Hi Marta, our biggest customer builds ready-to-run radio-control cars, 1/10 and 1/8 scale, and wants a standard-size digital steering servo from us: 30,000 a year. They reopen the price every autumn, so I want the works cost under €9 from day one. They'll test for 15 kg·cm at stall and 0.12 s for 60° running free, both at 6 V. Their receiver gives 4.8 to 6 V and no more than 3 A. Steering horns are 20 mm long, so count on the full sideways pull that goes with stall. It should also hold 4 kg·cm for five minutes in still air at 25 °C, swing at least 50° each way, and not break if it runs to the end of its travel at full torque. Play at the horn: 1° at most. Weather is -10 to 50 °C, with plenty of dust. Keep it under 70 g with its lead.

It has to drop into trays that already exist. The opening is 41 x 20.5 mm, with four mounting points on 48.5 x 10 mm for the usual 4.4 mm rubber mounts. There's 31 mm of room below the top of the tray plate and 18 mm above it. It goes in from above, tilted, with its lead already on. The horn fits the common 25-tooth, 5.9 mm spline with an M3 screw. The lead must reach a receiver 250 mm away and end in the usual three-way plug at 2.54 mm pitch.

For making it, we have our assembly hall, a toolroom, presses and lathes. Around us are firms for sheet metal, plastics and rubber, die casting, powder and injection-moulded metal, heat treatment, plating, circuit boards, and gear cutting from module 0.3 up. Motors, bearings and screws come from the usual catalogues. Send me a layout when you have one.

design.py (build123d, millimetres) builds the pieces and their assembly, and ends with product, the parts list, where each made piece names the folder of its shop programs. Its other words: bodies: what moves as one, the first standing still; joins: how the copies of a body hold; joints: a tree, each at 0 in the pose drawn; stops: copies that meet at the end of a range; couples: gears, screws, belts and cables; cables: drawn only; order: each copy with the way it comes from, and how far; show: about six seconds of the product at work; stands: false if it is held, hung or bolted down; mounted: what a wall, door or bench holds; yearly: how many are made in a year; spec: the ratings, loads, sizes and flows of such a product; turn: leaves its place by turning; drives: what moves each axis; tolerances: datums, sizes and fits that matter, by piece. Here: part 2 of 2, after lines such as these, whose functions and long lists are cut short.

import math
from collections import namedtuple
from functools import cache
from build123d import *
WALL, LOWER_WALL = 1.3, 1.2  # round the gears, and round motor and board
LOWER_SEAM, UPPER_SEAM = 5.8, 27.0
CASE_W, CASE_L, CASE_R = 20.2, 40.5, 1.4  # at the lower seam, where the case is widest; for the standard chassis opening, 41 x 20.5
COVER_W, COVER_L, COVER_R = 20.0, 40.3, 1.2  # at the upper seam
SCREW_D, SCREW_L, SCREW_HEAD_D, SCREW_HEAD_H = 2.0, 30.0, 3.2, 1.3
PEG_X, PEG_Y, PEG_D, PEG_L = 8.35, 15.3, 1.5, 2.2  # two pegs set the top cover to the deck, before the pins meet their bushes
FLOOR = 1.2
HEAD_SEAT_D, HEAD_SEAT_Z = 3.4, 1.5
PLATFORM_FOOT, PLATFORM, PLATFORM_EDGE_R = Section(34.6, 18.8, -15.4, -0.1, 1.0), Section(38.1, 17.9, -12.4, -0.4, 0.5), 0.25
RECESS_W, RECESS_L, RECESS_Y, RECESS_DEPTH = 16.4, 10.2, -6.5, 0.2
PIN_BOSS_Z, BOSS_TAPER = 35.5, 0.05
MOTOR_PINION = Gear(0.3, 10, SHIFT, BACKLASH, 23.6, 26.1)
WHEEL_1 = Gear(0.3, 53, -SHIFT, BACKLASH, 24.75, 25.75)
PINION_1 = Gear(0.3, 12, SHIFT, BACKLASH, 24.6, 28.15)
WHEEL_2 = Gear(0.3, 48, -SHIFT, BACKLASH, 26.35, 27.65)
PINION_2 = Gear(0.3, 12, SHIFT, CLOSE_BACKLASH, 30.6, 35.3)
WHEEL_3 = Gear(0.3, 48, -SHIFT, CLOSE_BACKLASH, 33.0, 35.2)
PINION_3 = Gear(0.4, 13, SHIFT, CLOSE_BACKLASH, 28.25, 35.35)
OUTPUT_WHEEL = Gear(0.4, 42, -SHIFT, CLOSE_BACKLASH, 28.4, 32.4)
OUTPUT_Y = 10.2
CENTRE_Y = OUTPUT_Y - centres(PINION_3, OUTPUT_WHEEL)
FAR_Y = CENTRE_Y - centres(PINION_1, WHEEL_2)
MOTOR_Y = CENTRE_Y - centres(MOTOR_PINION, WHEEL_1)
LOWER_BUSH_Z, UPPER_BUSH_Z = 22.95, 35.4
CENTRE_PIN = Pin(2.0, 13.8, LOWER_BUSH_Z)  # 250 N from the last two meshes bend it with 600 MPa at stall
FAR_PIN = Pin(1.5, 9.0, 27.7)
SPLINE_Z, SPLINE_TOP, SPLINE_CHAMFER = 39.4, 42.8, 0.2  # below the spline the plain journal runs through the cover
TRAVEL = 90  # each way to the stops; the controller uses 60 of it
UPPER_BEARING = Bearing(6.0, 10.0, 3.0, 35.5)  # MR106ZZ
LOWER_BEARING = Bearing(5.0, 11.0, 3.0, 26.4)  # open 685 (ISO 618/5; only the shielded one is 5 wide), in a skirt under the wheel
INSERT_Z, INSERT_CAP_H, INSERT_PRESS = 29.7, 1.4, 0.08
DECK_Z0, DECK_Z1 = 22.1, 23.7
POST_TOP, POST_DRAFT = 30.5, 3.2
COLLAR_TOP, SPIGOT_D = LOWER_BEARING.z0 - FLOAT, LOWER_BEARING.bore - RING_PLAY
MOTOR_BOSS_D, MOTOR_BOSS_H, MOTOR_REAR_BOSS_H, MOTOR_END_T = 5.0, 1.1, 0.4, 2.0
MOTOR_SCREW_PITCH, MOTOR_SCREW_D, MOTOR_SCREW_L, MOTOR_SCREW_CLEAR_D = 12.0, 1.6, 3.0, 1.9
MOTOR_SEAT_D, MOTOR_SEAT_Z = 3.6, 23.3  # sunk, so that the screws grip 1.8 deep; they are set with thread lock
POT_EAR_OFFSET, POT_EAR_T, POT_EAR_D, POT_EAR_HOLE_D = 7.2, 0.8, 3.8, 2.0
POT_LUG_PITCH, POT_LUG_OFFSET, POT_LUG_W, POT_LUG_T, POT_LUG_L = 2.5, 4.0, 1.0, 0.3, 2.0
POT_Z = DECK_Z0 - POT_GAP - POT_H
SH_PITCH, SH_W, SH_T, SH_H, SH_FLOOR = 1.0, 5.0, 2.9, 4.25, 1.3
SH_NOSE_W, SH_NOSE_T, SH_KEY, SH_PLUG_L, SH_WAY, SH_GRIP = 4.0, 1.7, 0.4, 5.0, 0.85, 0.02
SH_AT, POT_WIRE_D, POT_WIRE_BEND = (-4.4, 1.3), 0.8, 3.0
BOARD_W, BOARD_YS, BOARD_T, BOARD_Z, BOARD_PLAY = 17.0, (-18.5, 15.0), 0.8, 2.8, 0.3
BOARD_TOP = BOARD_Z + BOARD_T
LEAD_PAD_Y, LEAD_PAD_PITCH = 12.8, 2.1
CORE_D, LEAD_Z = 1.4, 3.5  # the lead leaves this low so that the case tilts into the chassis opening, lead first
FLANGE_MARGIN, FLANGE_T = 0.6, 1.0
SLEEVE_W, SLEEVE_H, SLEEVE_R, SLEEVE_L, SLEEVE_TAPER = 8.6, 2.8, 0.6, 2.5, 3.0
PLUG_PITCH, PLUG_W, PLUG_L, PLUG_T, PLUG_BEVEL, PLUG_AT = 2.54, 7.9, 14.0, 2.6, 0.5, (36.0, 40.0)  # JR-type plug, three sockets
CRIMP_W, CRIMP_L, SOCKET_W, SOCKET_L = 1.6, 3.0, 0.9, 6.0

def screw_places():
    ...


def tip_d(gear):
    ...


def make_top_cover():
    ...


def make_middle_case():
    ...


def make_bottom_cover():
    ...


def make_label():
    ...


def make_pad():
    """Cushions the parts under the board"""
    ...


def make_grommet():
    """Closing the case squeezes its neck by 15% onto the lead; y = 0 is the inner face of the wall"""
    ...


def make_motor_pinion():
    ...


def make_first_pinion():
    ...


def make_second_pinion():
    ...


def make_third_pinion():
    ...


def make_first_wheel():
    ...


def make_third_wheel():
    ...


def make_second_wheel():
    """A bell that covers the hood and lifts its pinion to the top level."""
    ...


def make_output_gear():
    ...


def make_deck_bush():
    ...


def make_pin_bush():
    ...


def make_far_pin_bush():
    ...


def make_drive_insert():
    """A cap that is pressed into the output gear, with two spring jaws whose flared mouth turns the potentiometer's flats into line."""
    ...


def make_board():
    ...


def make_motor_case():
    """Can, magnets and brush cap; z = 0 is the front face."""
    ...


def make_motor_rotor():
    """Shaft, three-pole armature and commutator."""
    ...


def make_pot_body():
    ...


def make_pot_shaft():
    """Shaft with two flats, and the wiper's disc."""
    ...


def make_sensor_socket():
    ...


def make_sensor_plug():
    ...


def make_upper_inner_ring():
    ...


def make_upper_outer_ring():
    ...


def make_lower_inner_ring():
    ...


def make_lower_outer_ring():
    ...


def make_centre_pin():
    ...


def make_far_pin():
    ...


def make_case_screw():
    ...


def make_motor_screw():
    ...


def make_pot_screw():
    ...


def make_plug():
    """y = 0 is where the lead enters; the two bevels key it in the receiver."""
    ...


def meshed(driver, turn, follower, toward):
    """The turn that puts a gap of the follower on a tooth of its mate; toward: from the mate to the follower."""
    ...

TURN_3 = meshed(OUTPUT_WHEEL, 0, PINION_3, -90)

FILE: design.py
TURN_2 = meshed(WHEEL_3, TURN_3, PINION_2, -90)
TURN_1 = meshed(WHEEL_2, TURN_2, PINION_1, 90)
TURN_MOTOR = meshed(WHEEL_1, TURN_1, MOTOR_PINION, -90)

if __name__ == "__main__":
    case_screw, motor_screw = make_case_screw(), make_motor_screw()
    assembly = Compound(children=[
        Location((0, 0, 0)) * make_middle_case(),  # Middle case-1
        Location((0, 0, 0)) * make_top_cover(),  # Top cover-1
        Location((0, 0, 0)) * make_bottom_cover(),  # Bottom cover-1
        Location((0, RECESS_Y, PLATFORM.z - RECESS_DEPTH)) * make_label(),  # Label-1
        *[place * Location((0, 0, HEAD_SEAT_Z), (180, 0, 0)) * case_screw for place in screw_places()],  # Case screw
        Location((0, MOTOR_Y, DECK_Z0)) * make_motor_case(),  # Motor case-1
        Location((0, MOTOR_Y, DECK_Z0)) * make_motor_rotor(),  # Motor rotor-1
        *[Location((side * MOTOR_SCREW_PITCH / 2, MOTOR_Y, MOTOR_SEAT_Z)) * motor_screw for side in (-1, 1)],  # Motor screw
        Location((0, MOTOR_Y, MOTOR_PINION.z0), (0, 0, TURN_MOTOR)) * make_motor_pinion(),  # Motor pinion-1
        Location((0, CENTRE_Y, WHEEL_1.z0), (0, 0, TURN_1)) * make_first_wheel(),  # First wheel-1
        Location((0, CENTRE_Y, PINION_1.z0), (0, 0, TURN_1)) * make_first_pinion(),  # First pinion-1
        Location((0, FAR_Y, WHEEL_2.z0), (0, 0, TURN_2)) * make_second_wheel(),  # Second wheel-1
        Location((0, FAR_Y, PINION_2.z0), (0, 0, TURN_2)) * make_second_pinion(),  # Second pinion-1
        Location((0, CENTRE_Y, WHEEL_3.z1), (180, 0, -TURN_3)) * make_third_wheel(),  # Third wheel-1
        Location((0, CENTRE_Y, PINION_3.z1), (180, 0, -TURN_3)) * make_third_pinion(),  # Third pinion-1
        Location((0, OUTPUT_Y, OUTPUT_WHEEL.z0)) * make_output_gear(),  # Output gear-1
        Location((0, OUTPUT_Y, INSERT_Z)) * make_drive_insert(),  # Drive insert-1
        Location((0, OUTPUT_Y, UPPER_BEARING.z0)) * make_upper_inner_ring(),  # Upper bearing inner ring-1
        Location((0, OUTPUT_Y, UPPER_BEARING.z0)) * make_upper_outer_ring(),  # Upper bearing outer ring-1
        Location((0, OUTPUT_Y, LOWER_BEARING.z0)) * make_lower_inner_ring(),  # Lower bearing inner ring-1
        Location((0, OUTPUT_Y, LOWER_BEARING.z0)) * make_lower_outer_ring(),  # Lower bearing outer ring-1
        Location((0, CENTRE_Y, CENTRE_PIN.z0)) * make_centre_pin(),  # Centre pin-1
        Location((0, FAR_Y, FAR_PIN.z0)) * make_far_pin(),  # Far pin-1
        Location((0, CENTRE_Y, LOWER_BUSH_Z)) * make_deck_bush(),  # Deck bush-1
        Location((0, CENTRE_Y, UPPER_BUSH_Z)) * make_pin_bush(),  # Pin bush-1
        Location((0, FAR_Y, UPPER_BUSH_Z)) * make_far_pin_bush(),  # Far pin bush-1
        Location((0, OUTPUT_Y, POT_Z)) * make_pot_body(),  # Potentiometer body-1
        Location((0, OUTPUT_Y, POT_Z)) * make_pot_shaft(),  # Potentiometer shaft-1
        Location((0, OUTPUT_Y - POT_EAR_OFFSET, POT_Z), (180, 0, 0)) * make_pot_screw(),  # Potentiometer screw-1
        Location((0, 0, BOARD_Z)) * make_board(),  # Board-1
        Location((*SH_AT, BOARD_TOP)) * make_sensor_socket(),  # Sensor socket-1
        Location((*SH_AT, BOARD_TOP + SH_FLOOR)) * make_sensor_plug(),  # Sensor plug-1
        Location((0, 0, FLOOR)) * make_pad(),  # Insulating pad-1
        Location((0, CASE_L / 2 - LOWER_WALL, 0)) * make_grommet(),  # Grommet-1
        Location((*PLUG_AT, 0)) * make_plug(),  # Plug-1
    ])


def lead_core(k, colour):
    """One core of the 300 mm lead. It starts at its pad, lies on the board, dips to the grommet and loops to the plug."""
    x, pad_x, socket_x, (plug_x, plug_y) = k * CORE_D, k * LEAD_PAD_PITCH, k * PLUG_PITCH, PLUG_AT
    floor, arch = CORE_D / 2 + 0.1, 7.7
    points = [([pad_x, LEAD_PAD_Y, BOARD_TOP + CORE_D / 2], [0, 1, 0]),
              ([x, CASE_L / 2 - LOWER_WALL - FLANGE_T, LEAD_Z], [0, 1, 0]),
              ([x, CASE_L / 2 + SLEEVE_L, LEAD_Z], [0, 1, 0]),
              ([x + 0.5, 32, arch - 0.5], [0.12, 1, 0.12]),
              ([x + 2.7, 45, arch], [0.13, 1, 0]),
              ([x + 4.4, 62, arch - 0.3], [0.12, 1, -0.04]),
              ([x + 9, 143, floor], [0, 1, 0]),
              ([28, 163 - x, floor], [1, 0, 0]),
              ([47 - x, 143, floor], [0, -1, 0]),
              ([plug_x - x, plug_y + 14, PLUG_T / 2], [0, -1, 0]),
              ([plug_x - socket_x, plug_y, PLUG_T / 2], [0, -1, 0]),
              ([plug_x - socket_x, plug_y - CRIMP_L, PLUG_T / 2], [0, -1, 0])]
    return {"d": CORE_D, "finish": colour + " plastic", "through": [["frame", *point] for point in points]}


def pot_wire(k, colour):
    """One wire of the potentiometer, folded in an S. Drawn out, it brings its plug some 20 mm clear of the middle case."""
    x, y, z = SH_AT[0] + k * SH_PITCH, SH_AT[1], BOARD_TOP + SH_FLOOR + SH_PLUG_L
    lug_x, lug_y = k * POT_LUG_PITCH, OUTPUT_Y + POT_LUG_OFFSET
    fold_y, fold_z = y + 2 * POT_WIRE_BEND, z - 0.8
    sag = (lug_y - fold_y) / 2
    points = [([x, y, z - SH_FLOOR], [0, 0, 1]),
              ([x, y, z], [0, 0, 1]),
              ([x, y + POT_WIRE_BEND, z + POT_WIRE_BEND], [0, 1, 0]),
              ([x, fold_y, z], [0, 0, -1]),
              ([x, fold_y, fold_z], [0, 0, -1]),
              ([(x + lug_x) / 2, fold_y + sag, fold_z - sag], [lug_x - x, 2 * sag, 0]),
              ([lug_x, lug_y, fold_z], [0, 0, 1]),
              ([lug_x, lug_y, POT_Z - POT_LUG_L], [0, 0, 1])]
    return {"d": POT_WIRE_D, "finish": colour + " plastic", "through": [["frame", *point] for point in points]}


def hinge(name, y, **more):
    return {"name": name, "type": "hinge", "on": "frame", "moves": name, "at": [0, y, UPPER_SEAM], "axis": [0, 0, 1], **more}


def mesh(follows, drive, pinion_gear, wheel_gear, between):
    return {"follows": follows, "drive": drive, "ratio": -wheel_gear.teeth / pinion_gear.teeth, "between": between}


def seats(*places):
    """Round seats, each within 0.03 of its place from the centre pin's: the mould's core pins are corrected after its first shots."""
    return [{"at": list(place), "position": 0.06} for place in places]


def put(copies, way=1, travel=20):
    """A step of the assembly, from above (1) or from below (-1)."""
    return {"put": copies, "from": [0, 0, way], "travel": travel}


MOTOR = "brushed DC motor 17 x 18, iron core, 6 V, 23000 rpm, 7.1 mNm and 2.9 A at stall"
POT = "servo potentiometer 5k linear, 220 degrees, 3 mm shaft with flats"
UPPER, LOWER = "ball bearing MR106ZZ, shielded, 6 x 10 x 3", "ball bearing 685, open, 5 x 11 x 3"
CASE = {"material": "PBT-GF30", "finish": "#2e2d33 plastic"}
GEAR_STEEL = {"material": "case-hardening steel 16MnCr5", "finish": "steel"}
BRASS = {"material": "brass C360", "finish": "brass"}

product = {
    "name": "Standard digital RC servo, 15 kg cm",
    "yearly": 30000,
    "pieces": {
        "Middle case": {"folder": "middle_case", **CASE},
        "Top cover": {"folder": "top_cover", **CASE},
        "Bottom cover": {"folder": "bottom_cover", **CASE},
        "Label": {"folder": "label", "material": "PET", "finish": "#c9772a plastic"},
        "Motor pinion": {"folder": "motor_pinion", **BRASS},
        "First wheel": {"folder": "first_wheel", **BRASS},
        "First pinion": {"folder": "first_pinion", **GEAR_STEEL},
        "Second wheel": {"folder": "second_wheel", "material": "alloy steel 42CrMo4", "finish": "steel"},
        "Second pinion": {"folder": "second_pinion", **GEAR_STEEL},
        "Third wheel": {"folder": "third_wheel", **GEAR_STEEL},
        "Third pinion": {"folder": "third_pinion", **GEAR_STEEL},
        "Output gear": {"folder": "output_gear", "material": "alloy steel 42CrMo4", "finish": "nickel steel"},
        "Deck bush": {"folder": "deck_bush", **BRASS},
        "Pin bush": {"folder": "pin_bush", **BRASS},
        "Far pin bush": {"folder": "far_pin_bush", **BRASS},
        "Drive insert": {"folder": "drive_insert", "material": "acetal (POM)", "finish": "white plastic"},
        "Board": {"folder": "board", "material": "FR4", "finish": "green plastic"},
        "Insulating pad": {"folder": "insulating_pad", "material": "foam", "finish": "dark grey foam"},
        "Grommet": {"folder": "grommet", "material": "rubber NBR", "finish": "black rubber"},
        "Motor case": {"bought": MOTOR, "material": "steel", "finish": "zinc steel", "grams": 12.5,
                       "threads": [{"male": False, "d": MOTOR_SCREW_D, "pitch": 0.35, "from": [side * MOTOR_SCREW_PITCH / 2, 0, 0],
                                    "to": [side * MOTOR_SCREW_PITCH / 2, 0, -MOTOR_END_T]} for side in (-1, 1)]},
        "Motor rotor": {"bought": MOTOR, "material": "steel", "finish": "copper", "grams": 6.2},
        "Potentiometer body": {"bought": POT, "material": "PBT-GF30", "finish": "black plastic", "grams": 0.7},
        "Potentiometer shaft": {"bought": POT, "material": "acetal (POM)", "finish": "dark grey plastic", "grams": 0.3},
        "Sensor socket": {"bought": "socket JST BM03B-SRSS-TB, SH series, 3 ways, upright", "material": "PA6", "finish": "ivory plastic", "grams": 0.08},
        "Sensor plug": {"bought": "plug JST SHR-03V-S-B, SH series, 3 ways", "material": "PBT-GF30", "finish": "white plastic", "grams": 0.05},
        "Upper bearing inner ring": {"bought": UPPER, "material": "bearing steel 100Cr6", "finish": "steel", "grams": 0.22},
        "Upper bearing outer ring": {"bought": UPPER, "material": "bearing steel 100Cr6", "finish": "steel", "grams": 0.48},
        "Lower bearing inner ring": {"bought": LOWER, "material": "bearing steel 100Cr6", "finish": "steel", "grams": 0.35},
        "Lower bearing outer ring": {"bought": LOWER, "material": "bearing steel 100Cr6", "finish": "steel", "grams": 0.8},
        "Centre pin": {"bought": "hardened ground needle roller 2 x 13.8", "material": "bearing steel 100Cr6", "finish": "steel", "grams": 0.34},
        "Far pin": {"bought": "hardened ground dowel pin 1.5 x 9", "material": "bearing steel 100Cr6", "finish": "steel", "grams": 0.12},
        "Case screw": {"bought": "thread-forming screw for plastics 2 x 30, small pan head", "material": "steel", "finish": "zinc steel", "grams": 0.65,
                       "threads": [{"male": True, "d": SCREW_D, "pitch": -0.6, "from": [0, 0, 8 - SCREW_L], "to": [0, 0, -SCREW_L]}]},
        "Motor screw": {"bought": "ISO7045 M1.6x3"},
        "Potentiometer screw": {"bought": "TAPPING 1.7x5"},
        # the mass is the plug's alone; the lead's 3 g are in its cores under "cables"
        "Plug": {"bought": "servo supply lead 300 mm, 3 x 26 AWG, with JR plug, 6 V DC 3 A", "material": "PA6", "finish": "black plastic", "grams": 0.6},
    },
    "bodies": {
        "frame": ["Middle case-1"],
        "output": ["Output gear-1", "Drive insert-1", "Potentiometer shaft-1", "Upper bearing inner ring-1", "Lower bearing outer ring-1"],
        "third gear": ["Third wheel-1", "Third pinion-1"],
        "second gear": ["Second wheel-1", "Second pinion-1"],
        "first gear": ["First wheel-1", "First pinion-1"],
        "rotor": ["Motor rotor-1", "Motor pinion-1"],
    },
    "joins": [
        ["Motor pinion-1", "Motor rotor-1", "press"],
        ["First pinion-1", "First wheel-1", "press"],
        ["Second pinion-1", "Second wheel-1", "press"],
        ["Third pinion-1", "Third wheel-1", "press"],
        ["Drive insert-1", "Output gear-1", "press"],
        ["Upper bearing outer ring-1", "Top cover-1", "press"],
        ["Lower bearing outer ring-1", "Output gear-1", "press"],
        ["Deck bush-1", "Middle case-1", "press"],
        ["Centre pin-1", "Deck bush-1", "press"],
        ["Far pin-1", "Middle case-1", "press"],
        ["Pin bush-1", "Top cover-1", "press"],
        ["Far pin bush-1", "Top cover-1", "press"],
        ["Board-1", "Motor case-1", "solder"],  # at the motor's two tags
        ["Sensor socket-1", "Board-1", "solder"],
        ["Sensor plug-1", "Sensor socket-1", "press"],  # its friction lock
        ["Label-1", "Top cover-1", "glue"],  # self-adhesive, as the pad is
        ["Insulating pad-1", "Bottom cover-1", "glue"],
    ],
    "joints": [hinge("output", OUTPUT_Y, range=[-TRAVEL, TRAVEL]), hinge("third gear", CENTRE_Y), hinge("second gear", FAR_Y),
               hinge("first gear", CENTRE_Y), hinge("rotor", MOTOR_Y)],
    "stops": [{"joint": "output", "at": side * TRAVEL, "between": ["Output gear-1", "Top cover-1"]} for side in (-1, 1)],
    "couples": [
        mesh("third gear", "output", PINION_3, OUTPUT_WHEEL, ["Third pinion-1", "Output gear-1"]),
        mesh("second gear", "third gear", PINION_2, WHEEL_3, ["Second pinion-1", "Third wheel-1"]),
        mesh("first gear", "second gear", PINION_1, WHEEL_2, ["First pinion-1", "Second wheel-1"]),
        mesh("rotor", "first gear", MOTOR_PINION, WHEEL_1, ["Motor pinion-1", "First wheel-1"]),
    ],
    # Lead and bridge add 0.14 ohm to the motor's 2.07, so 2.7 A and 6.65 mN m reach the train: 1.47 N m at stall, and a third of it
    # until the can reaches 85 C, which takes some six minutes in still air. Running free it makes 83 rpm, or 60 degrees in 0.12 s;
    # from rest the first 60 degrees take 0.16 s.
    "drives": [{"joint": "output", "by": ["Motor case-1", "Motor rotor-1"], "rated": 0.49, "peak": 1.47, "speed": 500, "brake": False}],
    # Supply rail: 4.8 to 6 V from the receiver, 2.7 A at stall, by the red and black cores to J1.
    # Logic rail: 3.3 V, 12 mA, from regulator U2 for controller U1, the potentiometer and the thermistor.
    # Command: the white core to J1, and through R7 to U1.
    # Motor: interlocked H-bridge Q1 to Q4, which stops it by shorting it; its two tags are soldered into the board at M1.
    # Thermistor RT1 stands at the motor's can: U1 folds the drive back from 85 C, and cuts a stall to a third after 2 s.
    # Potentiometer: three wires and their plug to J2, its wiper to U1's converter.
    # There is no holding brake and no stop button: the user cuts the supply.
    "cables": [lead_core(-1, "white"), lead_core(0, "red"), lead_core(1, "black"), pot_wire(-1, "red"), pot_wire(0, "yellow"), pot_wire(1, "black")],
    "order": [
        put(["Middle case-1"]),
        put(["Deck bush-1"]),
        put(["Far pin-1"]),
        {"group": "gear 1", "steps": [put(["First wheel-1"]), put(["First pinion-1"])]},
        {"put": ["@gear 1"], "turn": {"at": [0, CENTRE_Y - tip_d(WHEEL_1) / 2, WHEEL_1.z1], "axis": [1, 0, 0], "angle": 22},
         "path": [[0, 2.5, 1], [0, 0, 20]]},
        put(["Centre pin-1"]),
        put(["Potentiometer body-1", "Potentiometer shaft-1"], -1, 35),
        put(["Potentiometer screw-1"], -1, 25),
        # A flat punch presses the motor's pinion on until it meets the end of the shaft.
        {"group": "motor", "steps": [put(["Motor case-1", "Motor rotor-1"]), put(["Motor pinion-1"])]},
        put(["@motor"], -1, 30),
        put(["Motor screw-1", "Motor screw-2"]),
        {"group": "gear 2", "steps": [put(["Second wheel-1"]), put(["Second pinion-1"])]},
        put(["@gear 2"]),
        # The potentiometer's flats are first turned across the case, at mid travel.
        {"group": "output", "steps": [put(["Output gear-1"]), put(["Drive insert-1"], -1),
                                      put(["Lower bearing inner ring-1", "Lower bearing outer ring-1"], -1)]},
        put(["@output"]),
        {"group": "gear 3", "steps": [put(["Third pinion-1"]), put(["Third wheel-1"])]},
        put(["@gear 3"]),
        {"group": "top", "steps": [put(["Top cover-1"]), put(["Pin bush-1", "Far pin bush-1"], -1),
                                   put(["Upper bearing inner ring-1", "Upper bearing outer ring-1"], -1)]},
        put(["@top"]),
        # The potentiometer is plugged in with the board held clear of the case; its wires fold as the board goes onto the motor's tags.
        {"group": "board", "steps": [put(["Board-1"]), put(["Sensor socket-1"]), put(["Sensor plug-1"])]},
        put(["@board"], -1),
        put(["Grommet-1"], -1),  # it comes with the board, on the lead that is already threaded and soldered
        {"group": "bottom", "steps": [put(["Bottom cover-1"]), put(["Insulating pad-1"])]},
        put(["@bottom"], -1),
        put([f"Case screw-{k}" for k in (1, 2, 3, 4)], -1, 35),
        put(["Label-1"]),
        put(["Plug-1"]),  # it comes crimped to its lead
    ],
    "show": [{"move": {"output": 60}, "seconds": 1}, {"move": {"output": -60}, "seconds": 1.5}, {"move": {"output": 30}, "seconds": 1},
             {"move": {"output": -30}, "seconds": 0.7}, {"move": {"output": 60}, "seconds": 1}, {"move": {"output": 0}, "seconds": 0.8}],
    "tolerances": {
        "Middle case": {"datums": [[COVER_W / 2 - 0.3, 0, UPPER_SEAM], [0, CENTRE_Y, LOWER_BUSH_Z + 0.5], [SPIGOT_D / 2, OUTPUT_Y, LOWER_BEARING.z0 + 1]],
                        "features": seats((SPIGOT_D / 2, OUTPUT_Y, LOWER_BEARING.z0 + 1), (0, FAR_Y, POST_TOP - 1), (0, MOTOR_Y, DECK_Z0 + 1),
                                          (PEG_X, PEG_Y, UPPER_SEAM - 1))},
        "Top cover": {"datums": [[COVER_W / 2 - 0.3, 0, UPPER_SEAM], [0, CENTRE_Y, PIN_BOSS_Z + 1], [0, OUTPUT_Y, UPPER_BEARING.z0 + 1]],
                      "features": seats((0, OUTPUT_Y, UPPER_BEARING.z0 + 1), (0, FAR_Y, PIN_BOSS_Z + 1),
                                        *((side * (PEG_X + PEG_D / 2), side * PEG_Y, UPPER_SEAM - 1) for side in (-1, 1)))},
    },
    # the stall torque, and the pull of a 20 mm horn that goes with it
    "spec": {"grams": 59.4, "volts": 6, "watts": 16, "celsius": [-10, 50],
             "mates": [["Output gear-1", "M3"]],
             "loads": [{"joint": "output", "newton_metres": 1.47},
                       {"on": "Output gear-1", "newtons": 74, "way": [0, 1, 0], "at": [0, OUTPUT_Y, SPLINE_TOP - 2]}]},
    # in use it is bolted down by its ears
    "stands": False, "mounted": ["Top cover-1"],
}
